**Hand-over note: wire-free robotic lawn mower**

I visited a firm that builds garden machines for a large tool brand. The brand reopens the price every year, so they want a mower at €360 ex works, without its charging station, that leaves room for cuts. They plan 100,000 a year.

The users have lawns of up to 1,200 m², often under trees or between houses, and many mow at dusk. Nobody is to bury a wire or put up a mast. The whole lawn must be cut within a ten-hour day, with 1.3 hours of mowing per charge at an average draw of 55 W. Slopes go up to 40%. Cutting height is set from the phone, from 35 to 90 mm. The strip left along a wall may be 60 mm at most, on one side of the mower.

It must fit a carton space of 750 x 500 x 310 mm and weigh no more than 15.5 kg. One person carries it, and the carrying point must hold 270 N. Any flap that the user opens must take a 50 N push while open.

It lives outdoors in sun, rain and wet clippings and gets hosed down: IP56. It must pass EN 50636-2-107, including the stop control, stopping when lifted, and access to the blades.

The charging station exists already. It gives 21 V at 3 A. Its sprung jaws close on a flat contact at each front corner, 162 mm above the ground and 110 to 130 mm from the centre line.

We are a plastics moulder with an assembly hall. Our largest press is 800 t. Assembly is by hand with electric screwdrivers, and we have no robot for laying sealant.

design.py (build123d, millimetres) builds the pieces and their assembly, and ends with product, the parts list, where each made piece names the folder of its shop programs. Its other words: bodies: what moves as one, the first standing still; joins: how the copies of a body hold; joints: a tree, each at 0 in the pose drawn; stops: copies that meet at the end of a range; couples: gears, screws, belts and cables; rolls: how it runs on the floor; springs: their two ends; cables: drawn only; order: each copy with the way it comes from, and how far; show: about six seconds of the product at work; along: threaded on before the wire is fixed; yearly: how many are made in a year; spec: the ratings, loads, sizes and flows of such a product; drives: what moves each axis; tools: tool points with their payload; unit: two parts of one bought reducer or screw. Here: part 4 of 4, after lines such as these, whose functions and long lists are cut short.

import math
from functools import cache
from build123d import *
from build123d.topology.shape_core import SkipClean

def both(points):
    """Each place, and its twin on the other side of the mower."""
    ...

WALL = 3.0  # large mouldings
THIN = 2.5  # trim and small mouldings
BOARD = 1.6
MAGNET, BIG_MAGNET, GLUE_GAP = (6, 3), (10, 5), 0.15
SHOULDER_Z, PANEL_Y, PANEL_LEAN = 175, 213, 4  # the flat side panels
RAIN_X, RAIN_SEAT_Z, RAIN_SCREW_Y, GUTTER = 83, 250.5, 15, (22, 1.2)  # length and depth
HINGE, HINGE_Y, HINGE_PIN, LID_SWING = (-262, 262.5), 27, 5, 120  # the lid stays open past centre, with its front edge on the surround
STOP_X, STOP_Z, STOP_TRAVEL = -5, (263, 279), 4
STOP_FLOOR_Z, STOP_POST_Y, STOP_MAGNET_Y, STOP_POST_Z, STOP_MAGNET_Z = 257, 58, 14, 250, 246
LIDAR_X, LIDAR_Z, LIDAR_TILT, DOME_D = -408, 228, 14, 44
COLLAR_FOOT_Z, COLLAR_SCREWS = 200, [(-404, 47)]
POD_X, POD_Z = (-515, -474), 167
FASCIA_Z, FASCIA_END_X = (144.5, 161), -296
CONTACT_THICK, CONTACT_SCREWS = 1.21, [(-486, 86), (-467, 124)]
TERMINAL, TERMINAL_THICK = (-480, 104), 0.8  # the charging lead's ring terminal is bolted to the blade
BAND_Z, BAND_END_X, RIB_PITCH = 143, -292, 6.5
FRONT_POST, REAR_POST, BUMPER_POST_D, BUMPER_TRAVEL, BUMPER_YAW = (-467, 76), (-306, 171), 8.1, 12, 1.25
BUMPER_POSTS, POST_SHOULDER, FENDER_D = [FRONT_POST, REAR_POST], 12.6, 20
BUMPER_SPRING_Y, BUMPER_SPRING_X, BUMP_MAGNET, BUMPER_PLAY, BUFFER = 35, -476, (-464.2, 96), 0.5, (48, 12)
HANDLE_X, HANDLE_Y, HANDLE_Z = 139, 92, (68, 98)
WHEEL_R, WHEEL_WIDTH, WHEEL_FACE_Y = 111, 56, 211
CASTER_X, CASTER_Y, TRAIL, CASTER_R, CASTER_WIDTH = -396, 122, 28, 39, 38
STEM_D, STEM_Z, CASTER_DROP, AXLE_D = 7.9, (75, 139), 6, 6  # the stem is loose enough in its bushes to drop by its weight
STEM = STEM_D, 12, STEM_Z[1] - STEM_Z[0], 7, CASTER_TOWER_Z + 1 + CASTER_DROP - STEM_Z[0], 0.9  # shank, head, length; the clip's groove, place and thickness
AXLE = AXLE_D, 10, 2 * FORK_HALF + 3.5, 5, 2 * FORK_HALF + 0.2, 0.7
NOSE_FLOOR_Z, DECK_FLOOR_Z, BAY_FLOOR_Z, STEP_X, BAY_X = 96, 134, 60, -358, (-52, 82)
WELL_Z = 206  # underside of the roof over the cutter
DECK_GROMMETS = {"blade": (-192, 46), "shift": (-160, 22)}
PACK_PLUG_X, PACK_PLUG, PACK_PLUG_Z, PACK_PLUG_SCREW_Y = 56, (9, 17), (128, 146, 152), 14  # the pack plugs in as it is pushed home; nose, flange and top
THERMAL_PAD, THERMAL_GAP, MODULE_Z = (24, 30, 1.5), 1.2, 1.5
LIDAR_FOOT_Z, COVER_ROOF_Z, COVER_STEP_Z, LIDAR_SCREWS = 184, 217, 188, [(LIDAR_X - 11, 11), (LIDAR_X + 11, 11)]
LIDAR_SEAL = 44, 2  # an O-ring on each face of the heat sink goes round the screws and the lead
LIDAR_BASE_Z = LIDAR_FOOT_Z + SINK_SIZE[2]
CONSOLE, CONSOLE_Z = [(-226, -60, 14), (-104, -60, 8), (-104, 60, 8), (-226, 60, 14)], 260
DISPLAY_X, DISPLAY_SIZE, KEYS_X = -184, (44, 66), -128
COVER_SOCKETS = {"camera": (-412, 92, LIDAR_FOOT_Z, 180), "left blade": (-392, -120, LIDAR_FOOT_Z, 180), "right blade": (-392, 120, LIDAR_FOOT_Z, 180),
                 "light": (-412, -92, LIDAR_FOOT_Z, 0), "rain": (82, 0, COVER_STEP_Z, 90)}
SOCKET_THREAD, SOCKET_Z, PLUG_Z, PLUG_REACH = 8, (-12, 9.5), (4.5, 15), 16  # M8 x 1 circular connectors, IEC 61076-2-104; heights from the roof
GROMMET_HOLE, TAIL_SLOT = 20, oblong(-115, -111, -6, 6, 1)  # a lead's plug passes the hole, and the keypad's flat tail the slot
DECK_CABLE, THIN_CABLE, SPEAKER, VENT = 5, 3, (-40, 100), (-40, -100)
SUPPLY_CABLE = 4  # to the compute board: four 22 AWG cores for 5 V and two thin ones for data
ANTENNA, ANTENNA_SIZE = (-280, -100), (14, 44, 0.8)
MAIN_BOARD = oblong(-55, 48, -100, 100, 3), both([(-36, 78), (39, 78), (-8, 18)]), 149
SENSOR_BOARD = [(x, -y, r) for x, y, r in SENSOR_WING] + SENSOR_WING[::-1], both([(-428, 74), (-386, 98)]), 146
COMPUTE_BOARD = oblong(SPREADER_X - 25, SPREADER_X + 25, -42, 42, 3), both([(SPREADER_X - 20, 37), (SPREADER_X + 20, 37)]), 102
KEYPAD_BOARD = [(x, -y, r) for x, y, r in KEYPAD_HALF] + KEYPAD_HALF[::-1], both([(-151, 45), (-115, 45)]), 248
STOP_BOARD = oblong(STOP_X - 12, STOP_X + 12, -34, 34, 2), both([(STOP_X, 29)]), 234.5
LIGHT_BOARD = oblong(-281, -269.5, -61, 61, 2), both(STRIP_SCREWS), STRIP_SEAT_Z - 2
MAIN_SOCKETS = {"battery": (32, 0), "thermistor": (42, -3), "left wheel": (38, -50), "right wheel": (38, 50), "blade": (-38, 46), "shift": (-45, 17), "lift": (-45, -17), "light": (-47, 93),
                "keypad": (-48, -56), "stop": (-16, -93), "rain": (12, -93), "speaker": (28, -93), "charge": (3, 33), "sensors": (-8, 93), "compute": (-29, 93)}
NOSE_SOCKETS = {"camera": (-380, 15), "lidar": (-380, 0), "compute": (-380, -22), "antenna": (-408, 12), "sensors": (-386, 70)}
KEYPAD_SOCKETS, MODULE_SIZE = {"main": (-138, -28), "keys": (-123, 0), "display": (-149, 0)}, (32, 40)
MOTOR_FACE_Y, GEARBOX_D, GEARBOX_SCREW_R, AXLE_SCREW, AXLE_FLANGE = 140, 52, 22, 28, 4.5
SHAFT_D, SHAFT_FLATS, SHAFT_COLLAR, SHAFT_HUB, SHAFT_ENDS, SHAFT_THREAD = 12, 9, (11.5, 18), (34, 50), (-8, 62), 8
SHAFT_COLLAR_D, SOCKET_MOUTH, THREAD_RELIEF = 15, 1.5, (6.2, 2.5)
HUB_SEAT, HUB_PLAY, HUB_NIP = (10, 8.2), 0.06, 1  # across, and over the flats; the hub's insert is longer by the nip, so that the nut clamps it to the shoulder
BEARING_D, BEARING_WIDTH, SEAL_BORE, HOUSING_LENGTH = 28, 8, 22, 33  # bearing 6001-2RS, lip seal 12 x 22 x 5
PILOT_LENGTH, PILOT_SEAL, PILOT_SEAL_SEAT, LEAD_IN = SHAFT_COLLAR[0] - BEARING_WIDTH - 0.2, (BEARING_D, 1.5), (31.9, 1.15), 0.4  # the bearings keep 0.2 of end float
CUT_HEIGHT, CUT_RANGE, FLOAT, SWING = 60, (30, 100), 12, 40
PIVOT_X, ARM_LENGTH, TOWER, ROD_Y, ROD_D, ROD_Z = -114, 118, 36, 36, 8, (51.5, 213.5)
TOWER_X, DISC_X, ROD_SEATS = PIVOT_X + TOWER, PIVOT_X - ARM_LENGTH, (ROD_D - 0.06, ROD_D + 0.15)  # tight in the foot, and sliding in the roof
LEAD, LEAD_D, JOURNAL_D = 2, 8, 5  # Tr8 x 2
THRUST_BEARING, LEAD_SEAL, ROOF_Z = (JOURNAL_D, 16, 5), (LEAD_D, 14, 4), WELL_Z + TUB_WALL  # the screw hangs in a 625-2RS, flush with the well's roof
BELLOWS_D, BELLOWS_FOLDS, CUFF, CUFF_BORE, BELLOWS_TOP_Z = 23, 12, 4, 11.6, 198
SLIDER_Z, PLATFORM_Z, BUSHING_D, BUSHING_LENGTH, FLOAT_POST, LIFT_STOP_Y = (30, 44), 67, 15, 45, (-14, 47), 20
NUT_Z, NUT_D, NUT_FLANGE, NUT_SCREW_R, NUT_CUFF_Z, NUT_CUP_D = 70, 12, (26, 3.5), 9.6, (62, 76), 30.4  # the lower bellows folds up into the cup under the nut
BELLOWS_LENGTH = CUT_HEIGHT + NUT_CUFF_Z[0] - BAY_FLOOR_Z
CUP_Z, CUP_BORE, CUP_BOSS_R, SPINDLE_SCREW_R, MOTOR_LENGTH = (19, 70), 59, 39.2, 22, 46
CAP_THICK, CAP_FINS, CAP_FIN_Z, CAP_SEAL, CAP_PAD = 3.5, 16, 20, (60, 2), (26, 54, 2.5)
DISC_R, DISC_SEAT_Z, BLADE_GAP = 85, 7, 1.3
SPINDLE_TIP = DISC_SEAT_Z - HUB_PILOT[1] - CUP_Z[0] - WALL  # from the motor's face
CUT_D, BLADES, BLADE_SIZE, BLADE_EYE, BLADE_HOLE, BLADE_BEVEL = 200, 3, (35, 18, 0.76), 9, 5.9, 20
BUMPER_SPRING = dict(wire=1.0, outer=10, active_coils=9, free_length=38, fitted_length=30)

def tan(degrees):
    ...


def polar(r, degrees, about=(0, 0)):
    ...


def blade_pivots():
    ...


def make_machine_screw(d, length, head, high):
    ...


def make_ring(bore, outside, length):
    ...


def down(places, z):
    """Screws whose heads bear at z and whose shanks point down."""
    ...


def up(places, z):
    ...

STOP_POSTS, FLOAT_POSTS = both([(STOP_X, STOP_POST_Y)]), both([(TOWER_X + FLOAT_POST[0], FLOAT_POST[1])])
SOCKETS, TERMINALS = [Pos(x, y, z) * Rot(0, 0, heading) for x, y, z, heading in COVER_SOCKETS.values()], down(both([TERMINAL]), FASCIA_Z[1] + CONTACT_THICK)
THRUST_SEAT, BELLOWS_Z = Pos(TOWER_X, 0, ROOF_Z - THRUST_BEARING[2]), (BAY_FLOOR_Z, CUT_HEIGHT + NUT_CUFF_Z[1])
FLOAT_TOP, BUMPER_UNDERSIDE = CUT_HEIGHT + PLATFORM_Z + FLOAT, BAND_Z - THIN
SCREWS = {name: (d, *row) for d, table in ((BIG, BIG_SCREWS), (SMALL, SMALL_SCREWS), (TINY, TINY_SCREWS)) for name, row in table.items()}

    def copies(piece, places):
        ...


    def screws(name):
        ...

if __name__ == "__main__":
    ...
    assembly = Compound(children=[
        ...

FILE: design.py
        *copies(make_ring(4.3, 12, 1), down(STOP_POSTS, STOP_POST_Z - 1) + down(FLOAT_POSTS, FLOAT_TOP) + down(both([FRONT_POST]), BUMPER_UNDERSIDE - 1)),  # Post washer
        *copies(make_ring(4.3, FENDER_D, 1), down(both([REAR_POST]), BUMPER_UNDERSIDE - 1)),  # Fender washer
        *copies(make_machine_screw(3, 12, 5.6, 2.4), up(both(LIDAR_SCREWS), LIDAR_FOOT_Z - WALL)),  # LiDAR screw
        *copies(make_machine_screw(3, 8, 5.6, 2.4), down(both(COLLAR_SCREWS), COLLAR_FOOT_Z + THIN)),  # Collar screw
        *screws("Cover screw"),  # Cover screw
        *screws("Axle screw"),  # Axle screw
        *screws("Bumper screw"),  # Bumper screw
        *screws("Fascia screw"),  # Fascia screw
        *screws("Shell screw"),  # Shell screw
        *screws("Surround screw"),  # Surround screw
        *screws("Post screw"),  # Post screw
        *screws("Handle screw"),  # Handle screw
        *screws("Hatch screw"),  # Hatch screw
        *screws("Foot screw"),  # Foot screw
        *screws("Spreader screw"),  # Spreader screw
        *screws("Cap screw"),  # Cap screw
        *screws("Guard screw"),  # Guard screw
        *screws("Board screw"),  # Board screw
        *screws("Keypad screw"),  # Keypad screw
        *screws("Trim screw"),  # Trim screw
        *screws("Panel screw"),  # Panel screw
        *screws("Rail screw"),  # Rail screw
        *screws("Tail screw"),  # Tail screw
        *screws("Nose screw"),  # Nose screw
        *screws("Pod screw"),  # Pod screw
        *screws("Shift motor screw"),  # Shift motor screw
        *screws("Lift motor screw"),  # Lift motor screw
        *screws("Hinge screw"),  # Hinge screw
        *screws("Plug screw"),  # Plug screw
        *screws("Nut screw"),  # Nut screw
        *screws("Bar screw"),  # Bar screw
        *screws("Strip screw"),  # Strip screw
    ])


# ---- The product
def named(name, *numbers):
    return [f"{name}-{n}" for n in numbers or (1,)]


def all_of(name, count=None):
    return named(name, *range(1, (count or len(SCREWS[name][2])) + 1))


def one_each(*names, n=1):
    return [f"{name}-{n}" for name in names]


def made(name, material, finish, **words):
    return name, {"folder": name.lower().replace(" ", "_"), "material": material, "finish": finish, **words}


def bought(name, what, material=None, finish=None, grams=None, **words):
    return name, {"bought": what, **{key: value for key, value in dict(material=material, finish=finish, grams=grams, **words).items() if value}}


def stainless(name, what, **words):
    return bought(name, what, "stainless steel 304", "stainless steel", **words)


def thread(d, pitch, at, z0, z1, male=False):
    return {"male": male, "d": d, "pitch": pitch, "from": [*at, z0], "to": [*at, z1]}


def put(copies, way=None, travel=20, **words):
    return {"put": [copies] if isinstance(copies, str) else copies, **({"from": way, "travel": travel} if way else {}), **words}


def group(name, *steps):
    return {"group": name, "steps": list(steps)}


def hinge(name, on, at, axis, **words):
    return {"name": name, "type": "hinge", "on": on, "moves": name, "at": list(at), "axis": axis, **words}


def slide(name, on, at, axis, travel, **words):
    return {**hinge(name, on, at, axis, **words), "type": "slide", "range": list(travel)}


def cable(d, *points):
    """A lead through points (x, y, z, heading), each on the chassis unless a body's name comes first."""
    rows = [p if isinstance(p[0], str) else ("chassis", *p) for p in points]
    return {"d": d, "finish": "black rubber", "through": [[body, [x, y, z], list(way)] for body, x, y, z, way in rows]}


ABOVE, BELOW, FRONT, REAR, LEFT, RIGHT = [0, 0, 1], [0, 0, -1], [-1, 0, 0], [1, 0, 0], [0, -1, 0], [0, 1, 0]
SIDES = (("left", 1, -1), ("right", 2, 1))  # name, number of its copies, sign of y
GREY, DARK, BLACK, RED = "#77797d paint", "#34363a plastic", "#17181b plastic", "#e23a45 plastic"
WHEEL_DRIVE = "brushless planetary gear motor 18 V 35 W 60:1 with Hall sensors and a spring-applied 0.1 N m holding brake"
LIFT_DRIVE, SHIFT_DRIVE = "worm gear motor 18 V 6 W 150 rpm with encoder", "sealed worm gear motor 18 V 6 W 4 rpm with slip clutch and output angle sensor"
BLADE_DRIVE = "brushless motor 18 V 50 W 3000 rpm with Hall sensors and thermistor"
LEAD_SET = "lead screw Tr8x2 cut on 8 h9 bar, with a plain land, 5 mm journals and a flanged nut"
BALL_BEARING = f"sealed ball bearing 6001-2RS, {SHAFT_D} x {BEARING_D} x {BEARING_WIDTH}"
SCREW_BEARING = "sealed stainless ball bearing 625-2RS, {} x {} x {}".format(*THRUST_BEARING)
LIFT_RANGE = [height - CUT_HEIGHT for height in CUT_RANGE]

PIECES = dict([
    made("Tub", "PP-GF30", DARK), made("Cover", "PC-ABS", DARK), made("Cover seal", "silicone", "black rubber"),
    made("Upper shell", "ABS", GREY), made("Top surround", "ASA", BLACK), made("Lid", "PC", "#24262a plastic"), made("Hinge arm", "PA6-GF30", BLACK),
    made("Light strip", "PC", "#5fe6f5 plastic"),
    made("Stop key", "ASA", RED), made("Stop spring", "stainless steel 304", "stainless steel"), made("Side bar", "PC", RED),
    made("Left trim", "ASA", DARK), made("Right trim", "ASA", DARK), made("LiDAR collar", "ABS", "chrome"), made("Camera pod", "ASA", DARK),
    made("LiDAR sink", "aluminium A380", "aluminium"),
    made("Fascia", "ASA", BLACK), made("Charging blade", "brass C260", "nickel"),
    made("Bumper rail", "PC-ABS", GREY), made("Ribbed band", "ASA", BLACK), made("Toothed lip", "PP", DARK), made("Bumper spring", "stainless steel 304", "stainless steel"),
    made("Rear panel", "ASA", DARK), made("Tail strip", "PC", RED), made("Handle", "PP-GF30", DARK),
    made("Wheel rim", "PA6-GF30", "#55575b plastic"), made("Tyre", "TPU", "#232427 plastic"), made("Wheel cover", "ASA", DARK),
    made("Axle housing", "aluminium A380", "aluminium"), made("Hub insert", "sintered stainless steel", "stainless steel"),
    made("Drive shaft", "stainless steel 303", "stainless steel", threads=[thread(SHAFT_THREAD, 1.25, (0, 0), SHAFT_HUB[1] - HUB_NIP + THREAD_RELIEF[1], SHAFT_ENDS[1], True)]),
    made("Caster fork", "PA6-GF30", DARK), made("Caster stem", "stainless steel 304", "stainless steel"), made("Caster half", "PA6", DARK),
    made("Caster tyre", "TPE", "#232427 plastic"), made("Caster axle", "stainless steel 304", "stainless steel"), made("Stem cap", "TPE", "black rubber"),
    made("Tower foot", "PA6-GF30", DARK), made("Lift slider", "PA6", "white plastic"), made("Deck carriage", "aluminium A380", "aluminium"), made("Swing arm", "PA6-GF30", DARK),
    made("Motor cap", "aluminium A380", "aluminium"), made("Blade guard", "PP-GF30", DARK), made("Disc hub", "aluminium 6061-T6", "aluminium"), made("Blade disc", "PA6-GF30", DARK),
    made("Blade", "stainless steel 420", "stainless steel"), made("Battery hatch", "PC-ABS", DARK), made("Heat spreader", "aluminium A380", "aluminium"),
    *[made(name, "foam", "black foam") for name in ("Hatch gasket", "Spreader gasket", "Battery pad")],  # self-adhesive closed-cell EPDM sponge
    *[made(f"{name} board", "FR4", "green plastic") for name in ("Main", "Sensor", "Compute", "Keypad", "Stop", "Light")],
    bought("LiDAR", "360 degree 3D LiDAR sensor 5 V 6 W, sealed", "aluminium", BLACK, 260,
           threads=[thread(3, 0.5, at, LIDAR_BASE_Z, LIDAR_BASE_Z + 7) for at in both(LIDAR_SCREWS)] + [thread(3, 0.5, at, COLLAR_FOOT_Z, COLLAR_FOOT_Z - 7) for at in both(COLLAR_SCREWS)]),
    bought("Camera", "sealed 1080p HDR USB camera module 5 V 1 W", "PC", BLACK, 45), bought("Rain sensor", "rain sensor with two stainless electrodes and a potted lead", "PC", BLACK, 5),
    bought("Wheel motor", WHEEL_DRIVE, "steel", "steel", 920, threads=[thread(4, 0.7, polar(GEARBOX_SCREW_R, a), 0, -8) for a in range(0, 360, 90)]),
    bought("Wheel motor output", WHEEL_DRIVE, "steel", "steel", 30),
    bought("Lift motor", LIFT_DRIVE, "steel", "steel", 150),
    bought("Lift motor output", LIFT_DRIVE, "steel", "steel", 15), bought("Shift motor", SHIFT_DRIVE, "steel", "steel", 170), bought("Shift motor output", SHIFT_DRIVE, "steel", "steel", 25),
    bought("Blade motor", BLADE_DRIVE, "steel", "aluminium", 470, threads=[thread(4, 0.7, polar(SPINDLE_SCREW_R, a), 0, 7) for a in range(45, 360, 90)]),
    bought("Blade spindle", BLADE_DRIVE, "steel", "steel", 25, threads=[thread(4, 0.7, (0, 0), SPINDLE_TIP, SPINDLE_TIP + 10)]),
    bought("Lead screw", LEAD_SET, "stainless steel 304", "stainless steel", 50), bought("Lead nut", LEAD_SET, "brass", "brass", 23),
    bought("Bellows", f"round bellows {BELLOWS_D} mm with cuffs for {NUT_D} mm spigots, 22 to 102 long", "rubber EPDM", "black rubber"),
    bought("Thrust inner ring", SCREW_BEARING, "stainless steel 420", "stainless steel", 1), bought("Thrust outer ring", SCREW_BEARING, "stainless steel 420", "stainless steel", 4),
    bought("Guide rod", "hardened stainless linear shaft 8 h6 x 161, chamfered", "stainless steel 420", "stainless steel"), bought("Ball bushing", "sealed stainless linear bearing LM8LUU", "stainless steel 420", "stainless steel", 30),
    bought("Inner ring", BALL_BEARING, "steel", "steel", 6), bought("Outer ring", BALL_BEARING, "steel", "steel", 16),
    bought("Stem bush", "flanged plain bush 8 x 10 x 11, bore E10 in an H7 seat", "acetal (POM)", "white plastic"),
    *[bought(name, f"radial lip seal {size}", "rubber NBR", "black rubber") for name, size in (("Shaft seal", "12 x 22 x 5"), ("Spindle seal", "8 x 16 x 4"), ("Lead screw seal", "8 x 14 x 4"))],
    bought("Deck grommet", f"split sealing grommet, cable {DECK_CABLE} mm, hole {GROMMET_HOLE} mm", "rubber EPDM", "black rubber"),
    bought("Panel socket", "sealed M8 panel socket IP67, 4 poles 4 A, with O-ring and lead", "brass", "nickel", 6, threads=[thread(SOCKET_THREAD, 1, (0, 0), -WALL, SOCKET_Z[1], True)]),
    bought("Lead plug", "angled M8 plug IP67, 4 poles 4 A, moulded on its lead", "TPU", BLACK, 6, threads=[thread(SOCKET_THREAD, 1, (0, 0), PLUG_Z[0], SOCKET_Z[1] + 0.5)]),
    bought("Ring terminal", "tinned ring terminal DIN 46234 3-1", "copper", "tin"), bought("Antenna", "self-adhesive 2.4 GHz antenna with a coaxial lead and U.FL plug", "FR4", BLACK, 4),
    *[bought(f"{name} O-ring", f"ORING {bore}x{cord}") for name, (bore, cord) in (("Gearbox", (GEARBOX_D, 2)), ("Cap", CAP_SEAL), ("LiDAR", LIDAR_SEAL), ("Pilot", PILOT_SEAL))],
    *[bought(name, f"MAGNET {d}x{high}") for name, (d, high) in (("Magnet", MAGNET), ("Bumper magnet", BIG_MAGNET), ("Home magnet", BIG_MAGNET))],
    bought("Pack plug", "panel plug for the pack, two 20 A poles and two for its thermistor", "PA6", BLACK, 8),
    bought("Battery", "lithium-ion battery pack 18 V 5 Ah with protection board, fuse and thermistor", "ABS", "blue plastic", 1000),
    bought("Processor module", "system-on-module 5 V 5 W with Wi-Fi and Bluetooth", "FR4", "steel", 12), bought("Thermal pad", "thermal pad {} x {} x {}".format(*THERMAL_PAD), "silicone", "grey rubber"),
    bought("Motor pad", "thermal pad, ring {} x {} x {}".format(*CAP_PAD), "silicone", "grey rubber"),
    bought("Keypad", "membrane keypad with four keys and a display window", "PET", BLACK, 12), bought("Display", "LCD module 3.3 V 128 x 64", "glass", BLACK, 22),
    bought("Speaker", "waterproof speaker 28 mm 8 ohm 1 W", "ABS", BLACK, 7), bought("Vent membrane", "self-adhesive vent membrane 13 mm on a polyester carrier", "PET", "white plastic"),
    # Every machine screw has a thread-locking patch, which the standard names leave out
    stainless("Gearbox screw", "ISO4762 M4x10"), stainless("Disc screw", "ISO7380 M4x10"), stainless("Spindle screw", "ISO7380 M4x8"), stainless("Set screw", "ISO4026 M4x10"),
    stainless("LiDAR screw", "ISO7045 M3x12"), *[stainless(f"{name} screw", "ISO7045 M3x8") for name in ("Collar", "Terminal")], bought("Blade insert", "INSERT M4x6"),
    stainless("Terminal nut", "ISO10511 M3"), stainless("Socket nut", "ISO4035 M8x1"), stainless("Fender washer", f"fender washer 4.3 x {FENDER_D} x 1"),
    stainless("Blade motor screw", "sealing screw M4 x 8 with an O-ring under its button head", threads=[thread(4, 0.7, (0, 0), 0, -8, True)]),
    stainless("Blade screw", "mower blade shoulder screw M4 with 2.5 mm hex socket", threads=[thread(4, 0.7, (0, 0), -BLADE_GAP, -BLADE_GAP - 5.5, True)]),
    stainless("Hub washer", "ISO7089 M8"), stainless("Hub nut", "ISO7040 M8"), *[stainless(f"{name} washer", "large washer ISO 7093 M4") for name in ("Post", "Spindle")],
    stainless("Stem clip", f"DIN6799 {STEM[3]}"), stainless("Axle clip", f"DIN6799 {AXLE[3]}"), stainless("Lead screw clip", "DIN6799 4"),
    *[stainless(name, f"TAPPING {d}x{length}") for name, (d, length, _) in SCREWS.items()]])

BODIES = {
    "chassis": named("Tub"),
    **{f"{side} wheel": one_each("Wheel rim", "Tyre", "Wheel cover", "Wheel motor output", "Drive shaft", "Hub insert", "Hub washer", "Hub nut", n=n) + named("Inner ring", 2 * n - 1, 2 * n) for side, n, _ in SIDES},
    **{f"{side} caster": one_each("Caster fork", "Caster stem", "Stem clip", "Caster axle", "Axle clip", "Magnet", n=n) for side, n, _ in SIDES},
    **{f"{side} caster wheel": named("Caster half", 2 * n - 1, 2 * n) + named("Caster tyre", n) for side, n, _ in SIDES},
    "lead screw": one_each("Lead screw", "Lift motor output", "Thrust inner ring", "Lead screw clip"),
    "lift": one_each("Lift slider", "Lead nut", "Home magnet") + all_of("Nut screw") + named("Post washer", 3, 4) + named("Post screw", 3, 4),
    "float": one_each("Deck carriage", "Shift motor") + named("Ball bushing", 1, 2) + all_of("Shift motor screw") + named("Outer ring", 5, 6) + one_each("Shaft seal", "Pilot O-ring", n=3),
    "shift": (one_each("Swing arm", "Shift motor output", "Blade motor", "Spindle seal", "Motor cap", "Cap O-ring", "Motor pad", "Blade guard") + named("Inner ring", 5, 6)
              + one_each("Drive shaft", "Hub insert", "Hub washer", "Hub nut", "Deck grommet", n=3) + all_of("Blade motor screw", 4) + all_of("Cap screw") + all_of("Guard screw")),
    "spindle": one_each("Blade spindle", "Disc hub", "Set screw", "Spindle washer", "Spindle screw", "Blade disc") + all_of("Disc screw", 3) + all_of("Blade insert", BLADES) + all_of("Blade screw", BLADES),
    **{f"blade {n + 1}": named("Blade", n + 1) for n in range(BLADES)},
    "bumper": one_each("Bumper rail", "Ribbed band", "Toothed lip") + all_of("Bumper screw") + all_of("Rail screw") + named("Bumper magnet", 1, 2),
    "lid": named("Lid") + named("Hinge arm", 1, 2) + all_of("Hinge screw") + named("Magnet", 7, 8),
    "stop key": named("Stop key") + named("Magnet", 3, 4) + named("Post washer", 1, 2) + named("Post screw", 1, 2)}

# The blade inserts are melted in, the caster halves are welded by ultrasound, and bought rings, seals and grommets bring their own oversize
JOINS = [[f"{a}-{i}", f"{b}-{k}", how] for a, b, how, pairs in (
    ("Tyre", "Wheel rim", "overmould", [(1, 1), (2, 2)]), ("Wheel cover", "Wheel rim", "snap", [(1, 1), (2, 2)]),
    ("Wheel rim", "Hub insert", "overmould", [(1, 1), (2, 2)]), ("Swing arm", "Hub insert", "overmould", [(1, 3)]),
    ("Thrust outer ring", "Tub", "press", [(1, 1)]), ("Guide rod", "Tower foot", "press", [(1, 1), (2, 1)]), ("Home magnet", "Lift slider", "glue", [(1, 1)]),
    ("Outer ring", "Axle housing", "press", [(1, 1), (2, 1), (3, 2), (4, 2)]), ("Outer ring", "Deck carriage", "press", [(5, 1), (6, 1)]),
    ("Inner ring", "Drive shaft", "press", [(n, (n + 1) // 2) for n in range(1, 7)]), ("Shaft seal", "Axle housing", "press", [(1, 1), (2, 2)]),
    ("Shaft seal", "Deck carriage", "press", [(3, 1)]), ("Ball bushing", "Deck carriage", "glue", [(1, 1), (2, 1)]), ("Spindle seal", "Swing arm", "press", [(1, 1)]),
    ("Lead screw seal", "Tub", "press", [(1, 1)]), ("Stem bush", "Tub", "press", [(n, 1) for n in range(1, 5)]), ("Caster stem", "Caster fork", "press", [(1, 1), (2, 2)]),
    ("Caster half", "Caster half", "weld", [(1, 2), (3, 4)]), ("Caster tyre", "Caster half", "press", [(1, 1), (1, 2), (2, 3), (2, 4)]),
    ("Blade insert", "Blade disc", "press", [(n + 1, 1) for n in range(BLADES)]), ("Magnet", "Caster stem", "glue", [(1, 1), (2, 2)]),
    ("Bumper magnet", "Ribbed band", "glue", [(1, 1), (2, 1)]), ("Magnet", "Stop key", "glue", [(3, 1), (4, 1)]), ("Magnet", "Top surround", "glue", [(5, 1), (6, 1)]),
    ("Magnet", "Lid", "glue", [(7, 1), (8, 1)]), ("Stem cap", "Tub", "press", [(1, 1), (2, 1)]), ("Processor module", "Compute board", "solder", [(1, 1)]),
    *[(name, "Cover", "glue", [(1, 1)]) for name in ("Keypad", "Display", "Speaker", "Vent membrane", "Antenna")],
    *[(name, "Battery hatch", "glue", [(1, 1)]) for name in ("Hatch gasket", "Battery pad")], ("Spreader gasket", "Heat spreader", "glue", [(1, 1)]),
    ("Deck grommet", "Tub", "snap", [(1, 1), (2, 1)]), ("Deck grommet", "Motor cap", "snap", [(3, 1)])) for i, k in pairs]

JOINTS = [
    *[hinge(f"{side} wheel", "chassis", (0, y * MOTOR_FACE_Y, WHEEL_R), LEFT) for side, _, y in SIDES],
    *[{**hinge(f"{side} caster", "chassis", (CASTER_X, y * CASTER_Y, NOSE_FLOOR_Z), ABOVE), "type": "turn-slide", "range": {"slide": [-CASTER_DROP, 0], "turn": [-180, 180]},
       "lifted": True, "holds_by": "load"} for side, _, y in SIDES],
    *[hinge(f"{side} caster wheel", f"{side} caster", (CASTER_X + TRAIL, y * CASTER_Y, CASTER_R), LEFT) for side, _, y in SIDES],
    slide("lift", "chassis", (TOWER_X, 0, CUT_HEIGHT + SLIDER_Z[1]), ABOVE, LIFT_RANGE),
    hinge("lead screw", "chassis", (TOWER_X, 0, WELL_Z), BELOW),
    slide("float", "lift", (TOWER_X, 0, CUT_HEIGHT + PLATFORM_Z), ABOVE, (0, FLOAT), holds_by="load"),
    hinge("shift", "float", (PIVOT_X, 0, CUT_HEIGHT + PLATFORM_Z), ABOVE, range=[0, SWING]),
    hinge("spindle", "shift", (DISC_X, 0, CUT_HEIGHT + CUP_Z[0]), ABOVE),
    *[hinge(f"blade {n + 1}", "spindle", (DISC_X + x, y, CUT_HEIGHT), ABOVE) for n, (x, y) in enumerate(blade_pivots())],
    {**hinge("bumper", "chassis", (FRONT_POST[0], 0, BAND_Z), REAR), "type": "turn-slide", "about": ABOVE, "range": {"slide": [0, BUMPER_TRAVEL], "turn": [-BUMPER_YAW, BUMPER_YAW]},
     "after": {"bumper.slide": BUMPER_TRAVEL / 2}},
    hinge("lid", "chassis", (HINGE[0], 0, HINGE[1]), LEFT, range=[0, LID_SWING], holds_by="hand"),  # two pairs of magnets keep it shut and its weight keeps it open
    slide("stop key", "chassis", (STOP_X, 0, STOP_FLOOR_Z), BELOW, (0, STOP_TRAVEL))]


def bearing(n):
    return one_each("Outer ring", "Inner ring", n=n)


def drive_unit(side, n, y):
    """Bearings and shaft go into the housing, the gearmotor closes it, and the unit slides into the tub."""
    out, inward = [0, y, 0], [0, -y, 0]
    return [group(f"{side} drive", put(f"Axle housing-{n}"), put(bearing(2 * n - 1), inward, 30), put(f"Drive shaft-{n}", inward, 70), put(bearing(2 * n), inward, 25),
                  put(f"Shaft seal-{n}", out, 40), put(f"Pilot O-ring-{n}", inward, 15), put(one_each("Wheel motor", "Wheel motor output", n=n), inward, 15),
                  put(named("Gearbox screw", *range(4 * n - 3, 4 * n + 1)), out, 15), put(f"Gearbox O-ring-{n}", inward, 105)),
            put(f"@{side} drive", out, 110), put(named("Axle screw", *range(4 * n - 3, 4 * n + 1)), out)]


def caster(side, n, y):
    return [group(f"{side} roller", put(f"Caster half-{2 * n - 1}"), put(f"Caster tyre-{n}", LEFT, 40), put(f"Caster half-{2 * n}", LEFT, 22)),
            group(f"{side} swivel", put(f"Caster fork-{n}"), put(f"Caster stem-{n}", BELOW, 70), put(f"Magnet-{n}", ABOVE, 5), put(f"@{side} roller", BELOW, 70),
                  put(f"Caster axle-{n}", LEFT, 55), put(f"Axle clip-{n}", FRONT, 12)),
            put(f"@{side} swivel", BELOW, 60), put(f"Stem clip-{n}", FRONT, 12), put(f"Stem cap-{n}", ABOVE, 25)]


def drive_wheel(side, n, y):
    out = [0, y, 0]
    # The rim is moulded round its insert and the tyre onto the rim, not pushed on
    return [group(f"{side} tread", put(f"Hub insert-{n}"), put(f"Wheel rim-{n}", out, 60), put(f"Tyre-{n}", out, 60)), put(f"@{side} tread", out, 70),
            put(f"Hub washer-{n}", out), put(f"Hub nut-{n}", out), put(f"Wheel cover-{n}", out, 35)]


ORDER = [
    put("Tub-1"), put(named("Stem bush", 1, 3), BELOW, 15), put(named("Stem bush", 2, 4), ABOVE, 15), put("Lead screw seal-1", ABOVE, 15),
    put(one_each("Thrust outer ring", "Thrust inner ring"), ABOVE, 10),
    group("cap", put("Motor cap-1"), put("Cap O-ring-1", BELOW, 10)),
    group("arm", put("Hub insert-3"), put("Swing arm-1", ABOVE, 30), put("Spindle seal-1", BELOW, 10), put(one_each("Blade motor", "Blade spindle"), ABOVE, 80),
          put(all_of("Blade motor screw", 4), BELOW), put("Motor pad-1", ABOVE, 10), put("@cap", ABOVE, 10), put(all_of("Cap screw"), ABOVE), put("Deck grommet-3", ABOVE, 25),
          put("Disc hub-1", BELOW), put("Set screw-1", REAR, 15), put("Spindle washer-1", BELOW, 5), put("Spindle screw-1", BELOW, 12)),
    group("slider", put("Lift slider-1"), put("Home magnet-1", ABOVE, 10), put(one_each("Lead screw", "Lead nut"), ABOVE, 85), put(all_of("Nut screw"), ABOVE),
          put("Bellows-1", BELOW, 75), put("Bellows-2", ABOVE, 90)),

    group("deck", put("Deck carriage-1"), put(named("Ball bushing", 1, 2), ABOVE, 50), put(bearing(5), ABOVE, 30), put("Drive shaft-3", ABOVE, 70), put(bearing(6), ABOVE, 25),
          put("Shaft seal-3", BELOW, 40), put("Pilot O-ring-3", ABOVE, 15), put(one_each("Shift motor", "Shift motor output"), ABOVE, 15), put(all_of("Shift motor screw"), ABOVE), put("@arm", BELOW, 35),
          put("Hub washer-3", BELOW), put("Hub nut-3", BELOW), put("@slider", BELOW, 150), put(named("Post washer", 3, 4), ABOVE, 5), put(named("Post screw", 3, 4), ABOVE)),
    # The tower is built upright on its foot, and goes into the tub as one; the lift motor is turned onto the screw's flat in plain view
    group("tower", put("Tower foot-1"), put(named("Guide rod", 1, 2), ABOVE, 15), put("@deck", ABOVE, 170)),
    put("@tower", BELOW, 175), put(all_of("Foot screw"), BELOW), put("Lead screw clip-1", FRONT, 12), put(one_each("Lift motor", "Lift motor output"), ABOVE, 15),
    put(all_of("Lift motor screw"), ABOVE), put(named("Deck grommet", 1, 2), ABOVE, 10),
    *[step for side in SIDES for step in drive_unit(*side) + caster(*side)],
    group("processor", put("Compute board-1"), put("Processor module-1", BELOW, 5)),
    group("computer", put("Heat spreader-1"), put("Spreader gasket-1", ABOVE, 10), put("Thermal pad-1", ABOVE, 10), put("@processor", ABOVE, 10), put(named("Board screw", 11, 12, 13, 14), ABOVE)),
    put("@computer", BELOW), put(all_of("Spreader screw"), BELOW), put("Pack plug-1", ABOVE, 45), put(all_of("Plug screw"), ABOVE),
    put(one_each("Main board", "Sensor board"), ABOVE, 70), put(all_of("Board screw", 10), ABOVE), put("Cover seal-1", ABOVE, 10),
    group("top", put("Cover-1"), put(all_of("Panel socket", len(SOCKETS)), BELOW, 25), put(all_of("Socket nut", len(SOCKETS)), ABOVE, 15), put(one_each("Display", "Speaker", "Antenna"), BELOW),
          put(one_each("Keypad", "Vent membrane", "LiDAR O-ring"), ABOVE, 10), put("LiDAR sink-1", ABOVE, 10), put("LiDAR O-ring-2", ABOVE, 20), put("LiDAR-1", ABOVE, 20),
          put(all_of("LiDAR screw", 4), BELOW), put("LiDAR collar-1", ABOVE, 60), put(all_of("Collar screw", 2), ABOVE), put(one_each("Keypad board", "Stop board"), BELOW),
          put(all_of("Keypad screw"), BELOW)),
    put("@top", ABOVE, 80), put(all_of("Cover screw"), ABOVE),  # its leads are plugged in while it is held 150 above the tub
    *[group(f"{side} contact", put(f"Charging blade-{n}"), put(f"Ring terminal-{n}", ABOVE, 5), put(f"Terminal screw-{n}", ABOVE, 12), put(f"Terminal nut-{n}", BELOW, 10)) for side, n, _ in SIDES],
    group("eye", put("Camera pod-1"), put("Camera-1", REAR, 45), put(all_of("Pod screw"), REAR)),
    group("nose", put("Fascia-1"), *[put(f"@{side} contact", ABOVE, 25) for side, _, _ in SIDES], put("@eye", ABOVE, 45), put(all_of("Nose screw"), ABOVE)),
    put("@nose", BELOW, 60), put(all_of("Fascia screw"), ABOVE), put(named("Lead plug", 1, 2, 3), ABOVE, 10),
    put("Handle-1", BELOW, 45), put(all_of("Handle screw"), BELOW),
    group("flap", put("Lid-1"), put(named("Magnet", 7, 8), BELOW, 5)), group("button", put("Stop key-1"), put(named("Magnet", 3, 4), BELOW, 5)),
    group("crown", put("Top surround-1"), put(named("Magnet", 5, 6), ABOVE, 5), put("@flap", ABOVE, 20), put(named("Hinge arm", 1, 2), BELOW, 40), put(all_of("Hinge screw"), BELOW),
          put("Light strip-1", FRONT, 60), put("Light board-1", BELOW), put(all_of("Strip screw"), BELOW), put(named("Stop spring", 1, 2), ABOVE, 25), put("@button", ABOVE, 35),
          put(named("Post washer", 1, 2), BELOW, 5), put(named("Post screw", 1, 2), BELOW)),
    group("tail", put("Rear panel-1"), put("Tail strip-1", REAR, 50), put(all_of("Tail screw"), BELOW)),
    group("shell", put("Upper shell-1"), put("@crown", ABOVE, 50), put(all_of("Surround screw"), BELOW),
          *[step for _, n, y in SIDES for step in (put(f"Side bar-{n}", [0, y, 0], 10), put(named("Bar screw", 2 * n - 1, 2 * n), [0, -y, -tan(PANEL_LEAN)], 12))],
          put(one_each("Left trim", "Right trim", "Rain sensor"), BELOW, 30), put(all_of("Trim screw"), BELOW), put("@tail", BELOW, 40), put(all_of("Panel screw"), BELOW)),
    put(named("Lead plug", 4, 5), ABOVE, 10),  # of the light and the rain sensor, while the shell is held 150 above its place
    put("@shell", ABOVE, 220), put(all_of("Shell screw"), BELOW),
    group("fender", put("Ribbed band-1"), put(named("Bumper magnet", 1, 2), ABOVE, 8), put("Bumper rail-1", FRONT, 330), put("Toothed lip-1", BELOW, 50), put(all_of("Bumper screw") + all_of("Rail screw"), BELOW)),
    put("@fender", BELOW, 100), put(named("Bumper spring", 1, 2), BELOW, 15), put(named("Post washer", 5, 6) + named("Fender washer", 1, 2), BELOW, 145),
    put(named("Post screw", 5, 6, 7, 8), BELOW, 160),
    *[step for side in SIDES for step in drive_wheel(*side)],
    put("Blade guard-1", BELOW, 25), put(all_of("Guard screw"), BELOW),
    group("cutter", put("Blade disc-1"), put(all_of("Blade insert", BLADES), BELOW, 10), put(all_of("Blade", BLADES), BELOW, 5), put(all_of("Blade screw", BLADES), BELOW, 10)),
    put("@cutter", BELOW), put(all_of("Disc screw", 3), BELOW),
    put("Battery-1", BELOW, 80), group("hatch", put("Battery hatch-1"), put(one_each("Hatch gasket", "Battery pad"), ABOVE, 10)), put("@hatch", BELOW, 10), put(all_of("Hatch screw"), BELOW)]


def socket(name, high=0):
    """The end of a lead that drops into its socket on the main board."""
    return *MAIN_SOCKETS[name], MAIN_BOARD[2] + BOARD + high, BELOW


def trunk(y, z):
    """The harness's way from the nose to the rear, along the right wall of the tub."""
    return (-330, y, z, REAR), (-70, y, z, REAR)


def nose_socket(name):
    """The drop between the sensor board's wings to a socket on the compute board."""
    x, y = NOSE_SOCKETS[name]
    return (x + 6, y, 146, [-0.4, 0, -1]), (x, y, 116, BELOW), (x, y, COMPUTE_BOARD[2] + BOARD, BELOW)


def bight(x, y, z, way, length, wide=26):
    """A level hairpin of spare lead that runs out along y from a place and comes back further to the rear."""
    return (x, y, z, [0, way, 0]), (x, y + way * length, z, [0, way, 0]), (x + wide / 2, y + way * (length + wide / 2), z, REAR), (x + wide, y + way * length, z, [0, -way, 0]), (x + wide, y, z, [0, -way, 0])


def inside(name):
    """The start of a panel socket's own lead."""
    x, y, z, _ = COVER_SOCKETS[name]
    return x, y, z + SOCKET_Z[0], BELOW


def lead_plug(name):
    """The end of a lead in its plug on the cover."""
    x, y, z, heading = COVER_SOCKETS[name]
    return *polar(PLUG_REACH, heading, (x, y)), z + PLUG_Z[1], [*(round(-part) for part in polar(1, heading)), 0]


def through_deck(name):
    x, y = DECK_GROMMETS[name]
    return (x, y, WELL_Z - 3, ABOVE), (x, y, WELL_Z + 5, ABOVE), (x + 20, y, WELL_Z + 23, REAR)


# Rails. Pack: 18 V, 15 A peak, fused on the main board. The power key or the dock turns the converters on, and the controller holds them or lets go.
# Drive rail: from the pack through two cut-off transistors in series, 14 A peak. The second closes softly.
# 5 V, 3 A: step-down converter, set to 5.08 V, for the processor, LiDAR, camera, speaker and light. 3.3 V, 0.3 A: for the controller, the stop latches and the Hall sensors.
# Charge: 21 V, 3 A from the two blades through a surge clamp, a transistor, a blocking diode and a shunt. The controller senses the dock, and lets it charge from 0 to 45 C until the current tails off.
# Wheel and blade motors: one DRV8316 each; the controller reads all three phase currents and its fault line, and holds 4 A peak. Phases and Hall signals share one lead with the blade motor's thermistor or a wheel's holding brake.
# Brakes: a transistor on every phase, fed from the pack ahead of the cut-offs, shorts the motors whenever the drives are stopped or the mower is off.
# Holding brakes: a transistor each on the drive rail opens them with 4 W, then holds them at half voltage with 1 W. Without current their springs close them.
# Lift and shift motors (0.8 A peak): one DRV8871 each; motor and encoder share one lead. Their worms hold them; the lift finds its zero at a Hall switch, 5 below its top stop.
# Stop key: two Hall switches set to 15 mT (9 mT at rest, 28 pressed). Each clears a latch of its own, which opens one cut-off transistor and sets the brakes.
# Only the keypad's start key sets the latches again; the controller can clear them, and so do the lift-off switches when both casters have hung for 0.3 s.
# Lift-off: two Hall switches at 15 mT (31 on the ground, 6 lifted). Bumper: two linear Hall sensors, read every millisecond (1.9 mT at rest, 2.4 at the trip after 2 mm, 10.6 at the stop).
# Rain electrodes, keypad with display, light board and speaker: a lead each to the main board.
# LiDAR (Ethernet) and camera (USB): a shielded lead each to the compute board, which has a coaxial lead to the antenna, and one for 5 V and data to the main board.
# Every lead that hangs from the cover or the shell has 150 of spare length or more.
CABLES = [
    *[cable(2.8, (PACK_PLUG_X, y, PACK_PLUG_Z[2], ABOVE), (PACK_PLUG_X, y, 166, ABOVE), (44, y, 179, FRONT),
            *[(x, y - 2.5, *rest) for x, _, *rest in (socket("battery", 15), socket("battery"))]) for y in (0, 5)],  # plus and minus, at the 5 mm pitch of an XT30 plug
    cable(2, (PACK_PLUG_X, -5, PACK_PLUG_Z[2], ABOVE), (PACK_PLUG_X, -5, 161, ABOVE), (49, -4, 168, FRONT), socket("thermistor", 10), socket("thermistor")),
    *[cable(DECK_CABLE, (22, y * 55, WHEEL_R, REAR), (52, y * 55, WHEEL_R + 2, REAR), (72, y * 53, 133, ABOVE), (72, y * 51, 164, ABOVE), (55, y * 50, 181, FRONT),
            socket(f"{side} wheel", 13), socket(f"{side} wheel")) for side, _, y in SIDES],
    cable(DECK_CABLE, *[("shift", DISC_X + x, y, CUT_HEIGHT + z, way) for x, y, z, way in (
              (0, 0, CUP_Z[0] + WALL + MOTOR_LENGTH, ABOVE), (0, 0, CUP_Z[1] + CAP_THICK + 1.5, ABOVE), (15, 0, CUP_Z[1] + CAP_FIN_Z, REAR), (38, 0, CUP_Z[1] + CAP_FIN_Z, REAR))],
          (-172, -30, 154, LEFT), (-176, -52, 170, ABOVE), (-180, -26, 187, RIGHT), (-189, 26, 187, RIGHT),  # slack for lift and swing
          *through_deck("blade"), (-62, 46, 229, REAR), socket("blade", 55), socket("blade")),
    cable(DECK_CABLE, ("float", PIVOT_X - 16, 5, CUT_HEIGHT + PLATFORM_Z + 8, FRONT), ("float", PIVOT_X - 37, -16, CUT_HEIGHT + PLATFORM_Z + 9, LEFT),
          (-157, -36, 166, ABOVE), (-159, -12, 185, RIGHT), (-160, 4, 185, RIGHT), *through_deck("shift"), (-68, 24, 229, REAR), socket("shift", 50), socket("shift")),
    cable(THIN_CABLE, (TOWER_X + 15, -8, 220, REAR), socket("lift", 45), socket("lift")),
    # Outside the cover: the charging blades, the camera, the light board and the rain sensor, each to its plug
    *[cable(THIN_CABLE, (TERMINAL[0] + 11, y * TERMINAL[1], FASCIA_Z[1] + CONTACT_THICK + 2, REAR), (-461, y * 106, 174, [0.5, y * 0.2, 1]), (-432, y * 118, 194, [1, 0, 0.3]), lead_plug(f"{side} blade"))
      for side, _, y in SIDES],
    cable(THIN_CABLE, (POD_X[1], 4, POD_Z + 7, REAR), (-452, 26, 184, [0.3, 1, 0.4]), (-447, 74, 194, RIGHT), lead_plug("camera")),
    cable(THIN_CABLE, (LIGHT_BOARD[0][1][0], 0, 254, REAR), (-262, -8, 244, [0, -0.4, -1]), (-263, -28, 224, [-0.3, -1, -0.5]), (-282, -44, 220.5, FRONT), (-312, -44, 220, [-1, 0, -0.3]),
          (-330, -20, 212, RIGHT), (-330, 56, 212, RIGHT), (-343, 69, 206, [-1, 0, -0.5]), (-356, 56, 200, LEFT), (-358, -70, 199, LEFT), lead_plug("light")),
    cable(THIN_CABLE, (RAIN_X - 1, 0, RAIN_SEAT_Z - 2, BELOW), (RAIN_X - 1, 0, 236, BELOW), (79, -20, 220, LEFT), (79, -78, 216, LEFT), (79, -92, 204, BELOW), (84, -78, 192, RIGHT),
          (95, -20, 192, RIGHT), (97, 50, 194, RIGHT), (90, 64, 203, [-0.6, 0, 1]), (82, 46, 205, LEFT), lead_plug("rain")),
    # Inside: from the sockets and all else that hangs from the cover
    cable(THIN_CABLE, inside("right blade"), (-376, 116, 160, REAR), *bight(-358, 92, 156, -1, 70, 22), *trunk(104, 164)[1:], (-22, 76, 186, [1, -1, 0]), socket("charge", 20), socket("charge")),
    cable(THIN_CABLE, inside("left blade"), (-376, -118, 160, REAR), (-312, -122, 160, REAR), (-300, -108, 162, RIGHT), (-314, -96, 164, FRONT), (-350, -92, 166, FRONT), (-364, -74, 168, RIGHT),
          (-364, 76, 174, RIGHT), *trunk(100, 169), (-24, 72, 190, [1, -1, 0]), socket("charge", 23), socket("charge")),
    cable(THIN_CABLE, inside("light"), (-396, -88, 160, REAR), (-326, -84, 172, REAR), (-314, -72, 174, RIGHT), (-328, -60, 176, FRONT), (-344, -58, 177, FRONT), (-356, -44, 179, RIGHT),
          (-354, 70, 180, RIGHT), *trunk(93, 170), socket("light", 12), socket("light")),
    cable(THIN_CABLE, inside("camera"), (-396, 88, 161, REAR), (-330, 80, 177, REAR), (-314, 64, 180, LEFT), (-314, 36, 178, LEFT), (-332, 20, 174, FRONT), (-356, 16, 168, [-1, 0, -0.5]), *nose_socket("camera")),
    cable(THIN_CABLE, (LIDAR_X, 0, LIDAR_BASE_Z, BELOW), (LIDAR_X, 0, 176, BELOW), (-392, -8, 164, REAR), (-324, -40, 186, REAR), (-308, -22, 188, RIGHT), (-326, -2, 184, FRONT), (-356, 0, 163, [-1, 0, -0.8]),
          *nose_socket("lidar")),
    cable(1.4, (ANTENNA[0] - ANTENNA_SIZE[0] / 2, ANTENNA[1], COVER_ROOF_Z - WALL - 1, FRONT), (-308, -80, 200, RIGHT), (-308, 70, 198, RIGHT), (-322, 84, 194, FRONT), (-338, 66, 188, LEFT),
          (-380, 30, 170, FRONT), (*NOSE_SOCKETS["antenna"], 140, BELOW), (*NOSE_SOCKETS["antenna"], COMPUTE_BOARD[2] + BOARD, BELOW)),
    cable(THIN_CABLE, (*KEYPAD_SOCKETS["main"], KEYPAD_BOARD[2] - BOARD, BELOW), (-154, -34, 227, FRONT), (-222, -36, 222, FRONT), (-234, -48, 221, LEFT), (-222, -60, 220, REAR), (-72, -58, 222, REAR),
          socket("keypad", 50), socket("keypad")),
    cable(THIN_CABLE, (STOP_X, 0, STOP_BOARD[2] - BOARD, BELOW), (STOP_X, 22, 210, RIGHT), *bight(STOP_X, 44, 206, 1, 20)[1:], (14, -50, 198, LEFT), socket("stop", 22), socket("stop")),
    cable(THIN_CABLE, inside("rain"), (82, 18, 163, RIGHT), (82, 76, 163, RIGHT), (88, 88, 154, BELOW), (88, 74, 144, LEFT), (88, -70, 150, LEFT), (64, -100, 174, FRONT), (30, -102, 182, FRONT),
          socket("rain", 14), socket("rain")),
    *[cable(1.3, (SPEAKER[0], SPEAKER[1] + dy, COVER_ROOF_Z - WALL - 6, BELOW), (-22, 108 + dy, 196, REAR), (34, 108 + dy, 196, REAR), (50 + dy, 90, 198, LEFT), (46 + dy, -60, 198, LEFT),
            *[(x + dy, *rest) for x, *rest in (socket("speaker", 20), socket("speaker"))]) for dy in (-1, 1)],
    # Between the boards in the tub
    cable(SUPPLY_CABLE, (*NOSE_SOCKETS["compute"], COMPUTE_BOARD[2] + BOARD, ABOVE), (*NOSE_SOCKETS["compute"], 116, ABOVE), (-366, 6, 146, RIGHT), (-366, 62, 146, RIGHT),
          *trunk(90, 161), (-45, 86, 176, REAR), socket("compute", 10), socket("compute")),
    cable(THIN_CABLE, (*NOSE_SOCKETS["sensors"], SENSOR_BOARD[2] + BOARD, ABOVE), (-374, 74, 165, REAR), *trunk(96, 163), (-30, 99, 182, REAR), socket("sensors", 16), socket("sensors")),
    *[cable(0.3, (x, 0, z, BELOW), (x, 0, KEYPAD_BOARD[2], BELOW), (KEYPAD_SOCKETS[name][0], 0, KEYPAD_BOARD[2] - BOARD - 0.5, way))
      for name, x, z, way in (("display", DISPLAY_X + DISPLAY_SIZE[0] / 2 - 1, CONSOLE_Z - WALL - 4, REAR), ("keys", TAIL_SLOT[0][0] + 2, CONSOLE_Z, FRONT))]]

product = {
    "name": "LiDAR robotic lawn mower", "yearly": 100000, "pieces": PIECES, "bodies": BODIES, "joins": JOINS, "joints": JOINTS,
    "stops": [{"joint": joint, "at": at, "between": one_each(a, b)} for joint, at, a, b in (
        ("lift", LIFT_RANGE[0], "Lift slider", "Tower foot"), ("lift", LIFT_RANGE[1], "Lift slider", "Tub"), ("float", 0, "Deck carriage", "Lift slider"),
        *[("shift", at, "Swing arm", "Deck carriage") for at in (0, SWING)], *[("bumper.slide", at, "Ribbed band", "Tub") for at in (0, BUMPER_TRAVEL)],
        ("lid", 0, "Lid", "Top surround"), ("lid", LID_SWING, "Lid", "Top surround"),
        ("stop key", 0, "Post washer", "Top surround"), ("stop key", STOP_TRAVEL, "Stop key", "Top surround"))] + [{"joint": "float", "at": FLOAT, "between": ["Deck carriage-1", "Post washer-3"]}],
    "couples": [{"follows": "lead screw", "drive": "lift", "ratio": 360 / LEAD, "between": ["Lead screw-1", "Lead nut-1"], "unit": True}],
    "drives": [*[{"joint": f"{side} wheel", "by": one_each("Wheel motor", "Wheel motor output", n=n), "rated": 4, "peak": 8, "speed": 300} for side, n, _ in SIDES],
               {"joint": "lift", "by": one_each("Lift motor", "Lift motor output"), "rated": 100, "peak": 200, "speed": 5},
               {"joint": "shift", "by": one_each("Shift motor", "Shift motor output"), "rated": 2, "peak": 3, "speed": 20},
               {"joint": "spindle", "by": one_each("Blade motor", "Blade spindle"), "rated": 0.15, "peak": 0.2, "speed": 18000}],
    "tools": [{"on": "Blade disc-1", "at": [DISC_X, 0, CUT_HEIGHT], "payload_kg": 0}],
    "rolls": {"along": FRONT, "wheels": [[f"{side} {wheel}", f"{tyre}-{n}"] for wheel, tyre in (("wheel", "Tyre"), ("caster wheel", "Caster tyre")) for side, n, _ in SIDES]},
    "springs": [*[{"copy": f"Bumper spring-{n}", "from": ["bumper", [BUMPER_SPRING_X, y * BUMPER_SPRING_Y, BAND_Z - THIN / 2]],
                   "to": ["chassis", [BUMPER_SPRING_X + BUMPER_SPRING["fitted_length"], y * BUMPER_SPRING_Y, BAND_Z - THIN / 2]]} for _, n, y in SIDES],
                *[{"copy": f"Stop spring-{n}", "from": ["chassis", [STOP_X, y * STOP_POST_Y, STOP_FLOOR_Z]], "to": ["stop key", [STOP_X, y * STOP_POST_Y, STOP_Z[1] - THIN]]} for _, n, y in SIDES],
                *[{"copy": f"Bellows-{n}", "from": [lower, [TOWER_X, 0, z]], "to": [upper, [TOWER_X, 0, z + BELLOWS_LENGTH]]}
                  for n, z, lower, upper in ((1, BELLOWS_Z[0], "chassis", "lift"), (2, BELLOWS_Z[1], "lift", "chassis"))]],
    "cables": CABLES, "order": ORDER,
    "show": [{"move": {"lid": LID_SWING}, "seconds": 0.8}, {"light": True, "seconds": 0.3}, {"move": {"lid": 0, "lift": -25}, "seconds": 1},
             {"move": {"roll": 350, "spindle": 1800}, "seconds": 1.4, "steady": True}, {"move": {"roll": 700, "spindle": 3600, "shift": SWING}, "seconds": 1.4, "steady": True},
             {"move": {"roll": 720, "spindle": 3960, "bumper.slide": BUMPER_TRAVEL}, "seconds": 0.3}, {"move": {"roll": 500, "bumper.slide": 0, "shift": 0, "lift": 30}, "seconds": 1.2},
             {"move": {"stop key": STOP_TRAVEL}, "seconds": 0.3}],
    "spec": {"size": [666, 444, 279], "grams": 13800, "volts": 18, "watts": 55, "run_hours": 1.3,
             "ip": 56,
             "loads": [{"on": "Handle-1", "newtons": 270, "way": REAR, "at": [HANDLE_X - 12, 0, sum(HANDLE_Z) / 2]}, {"joint": "lid", "newtons": 50}]}}
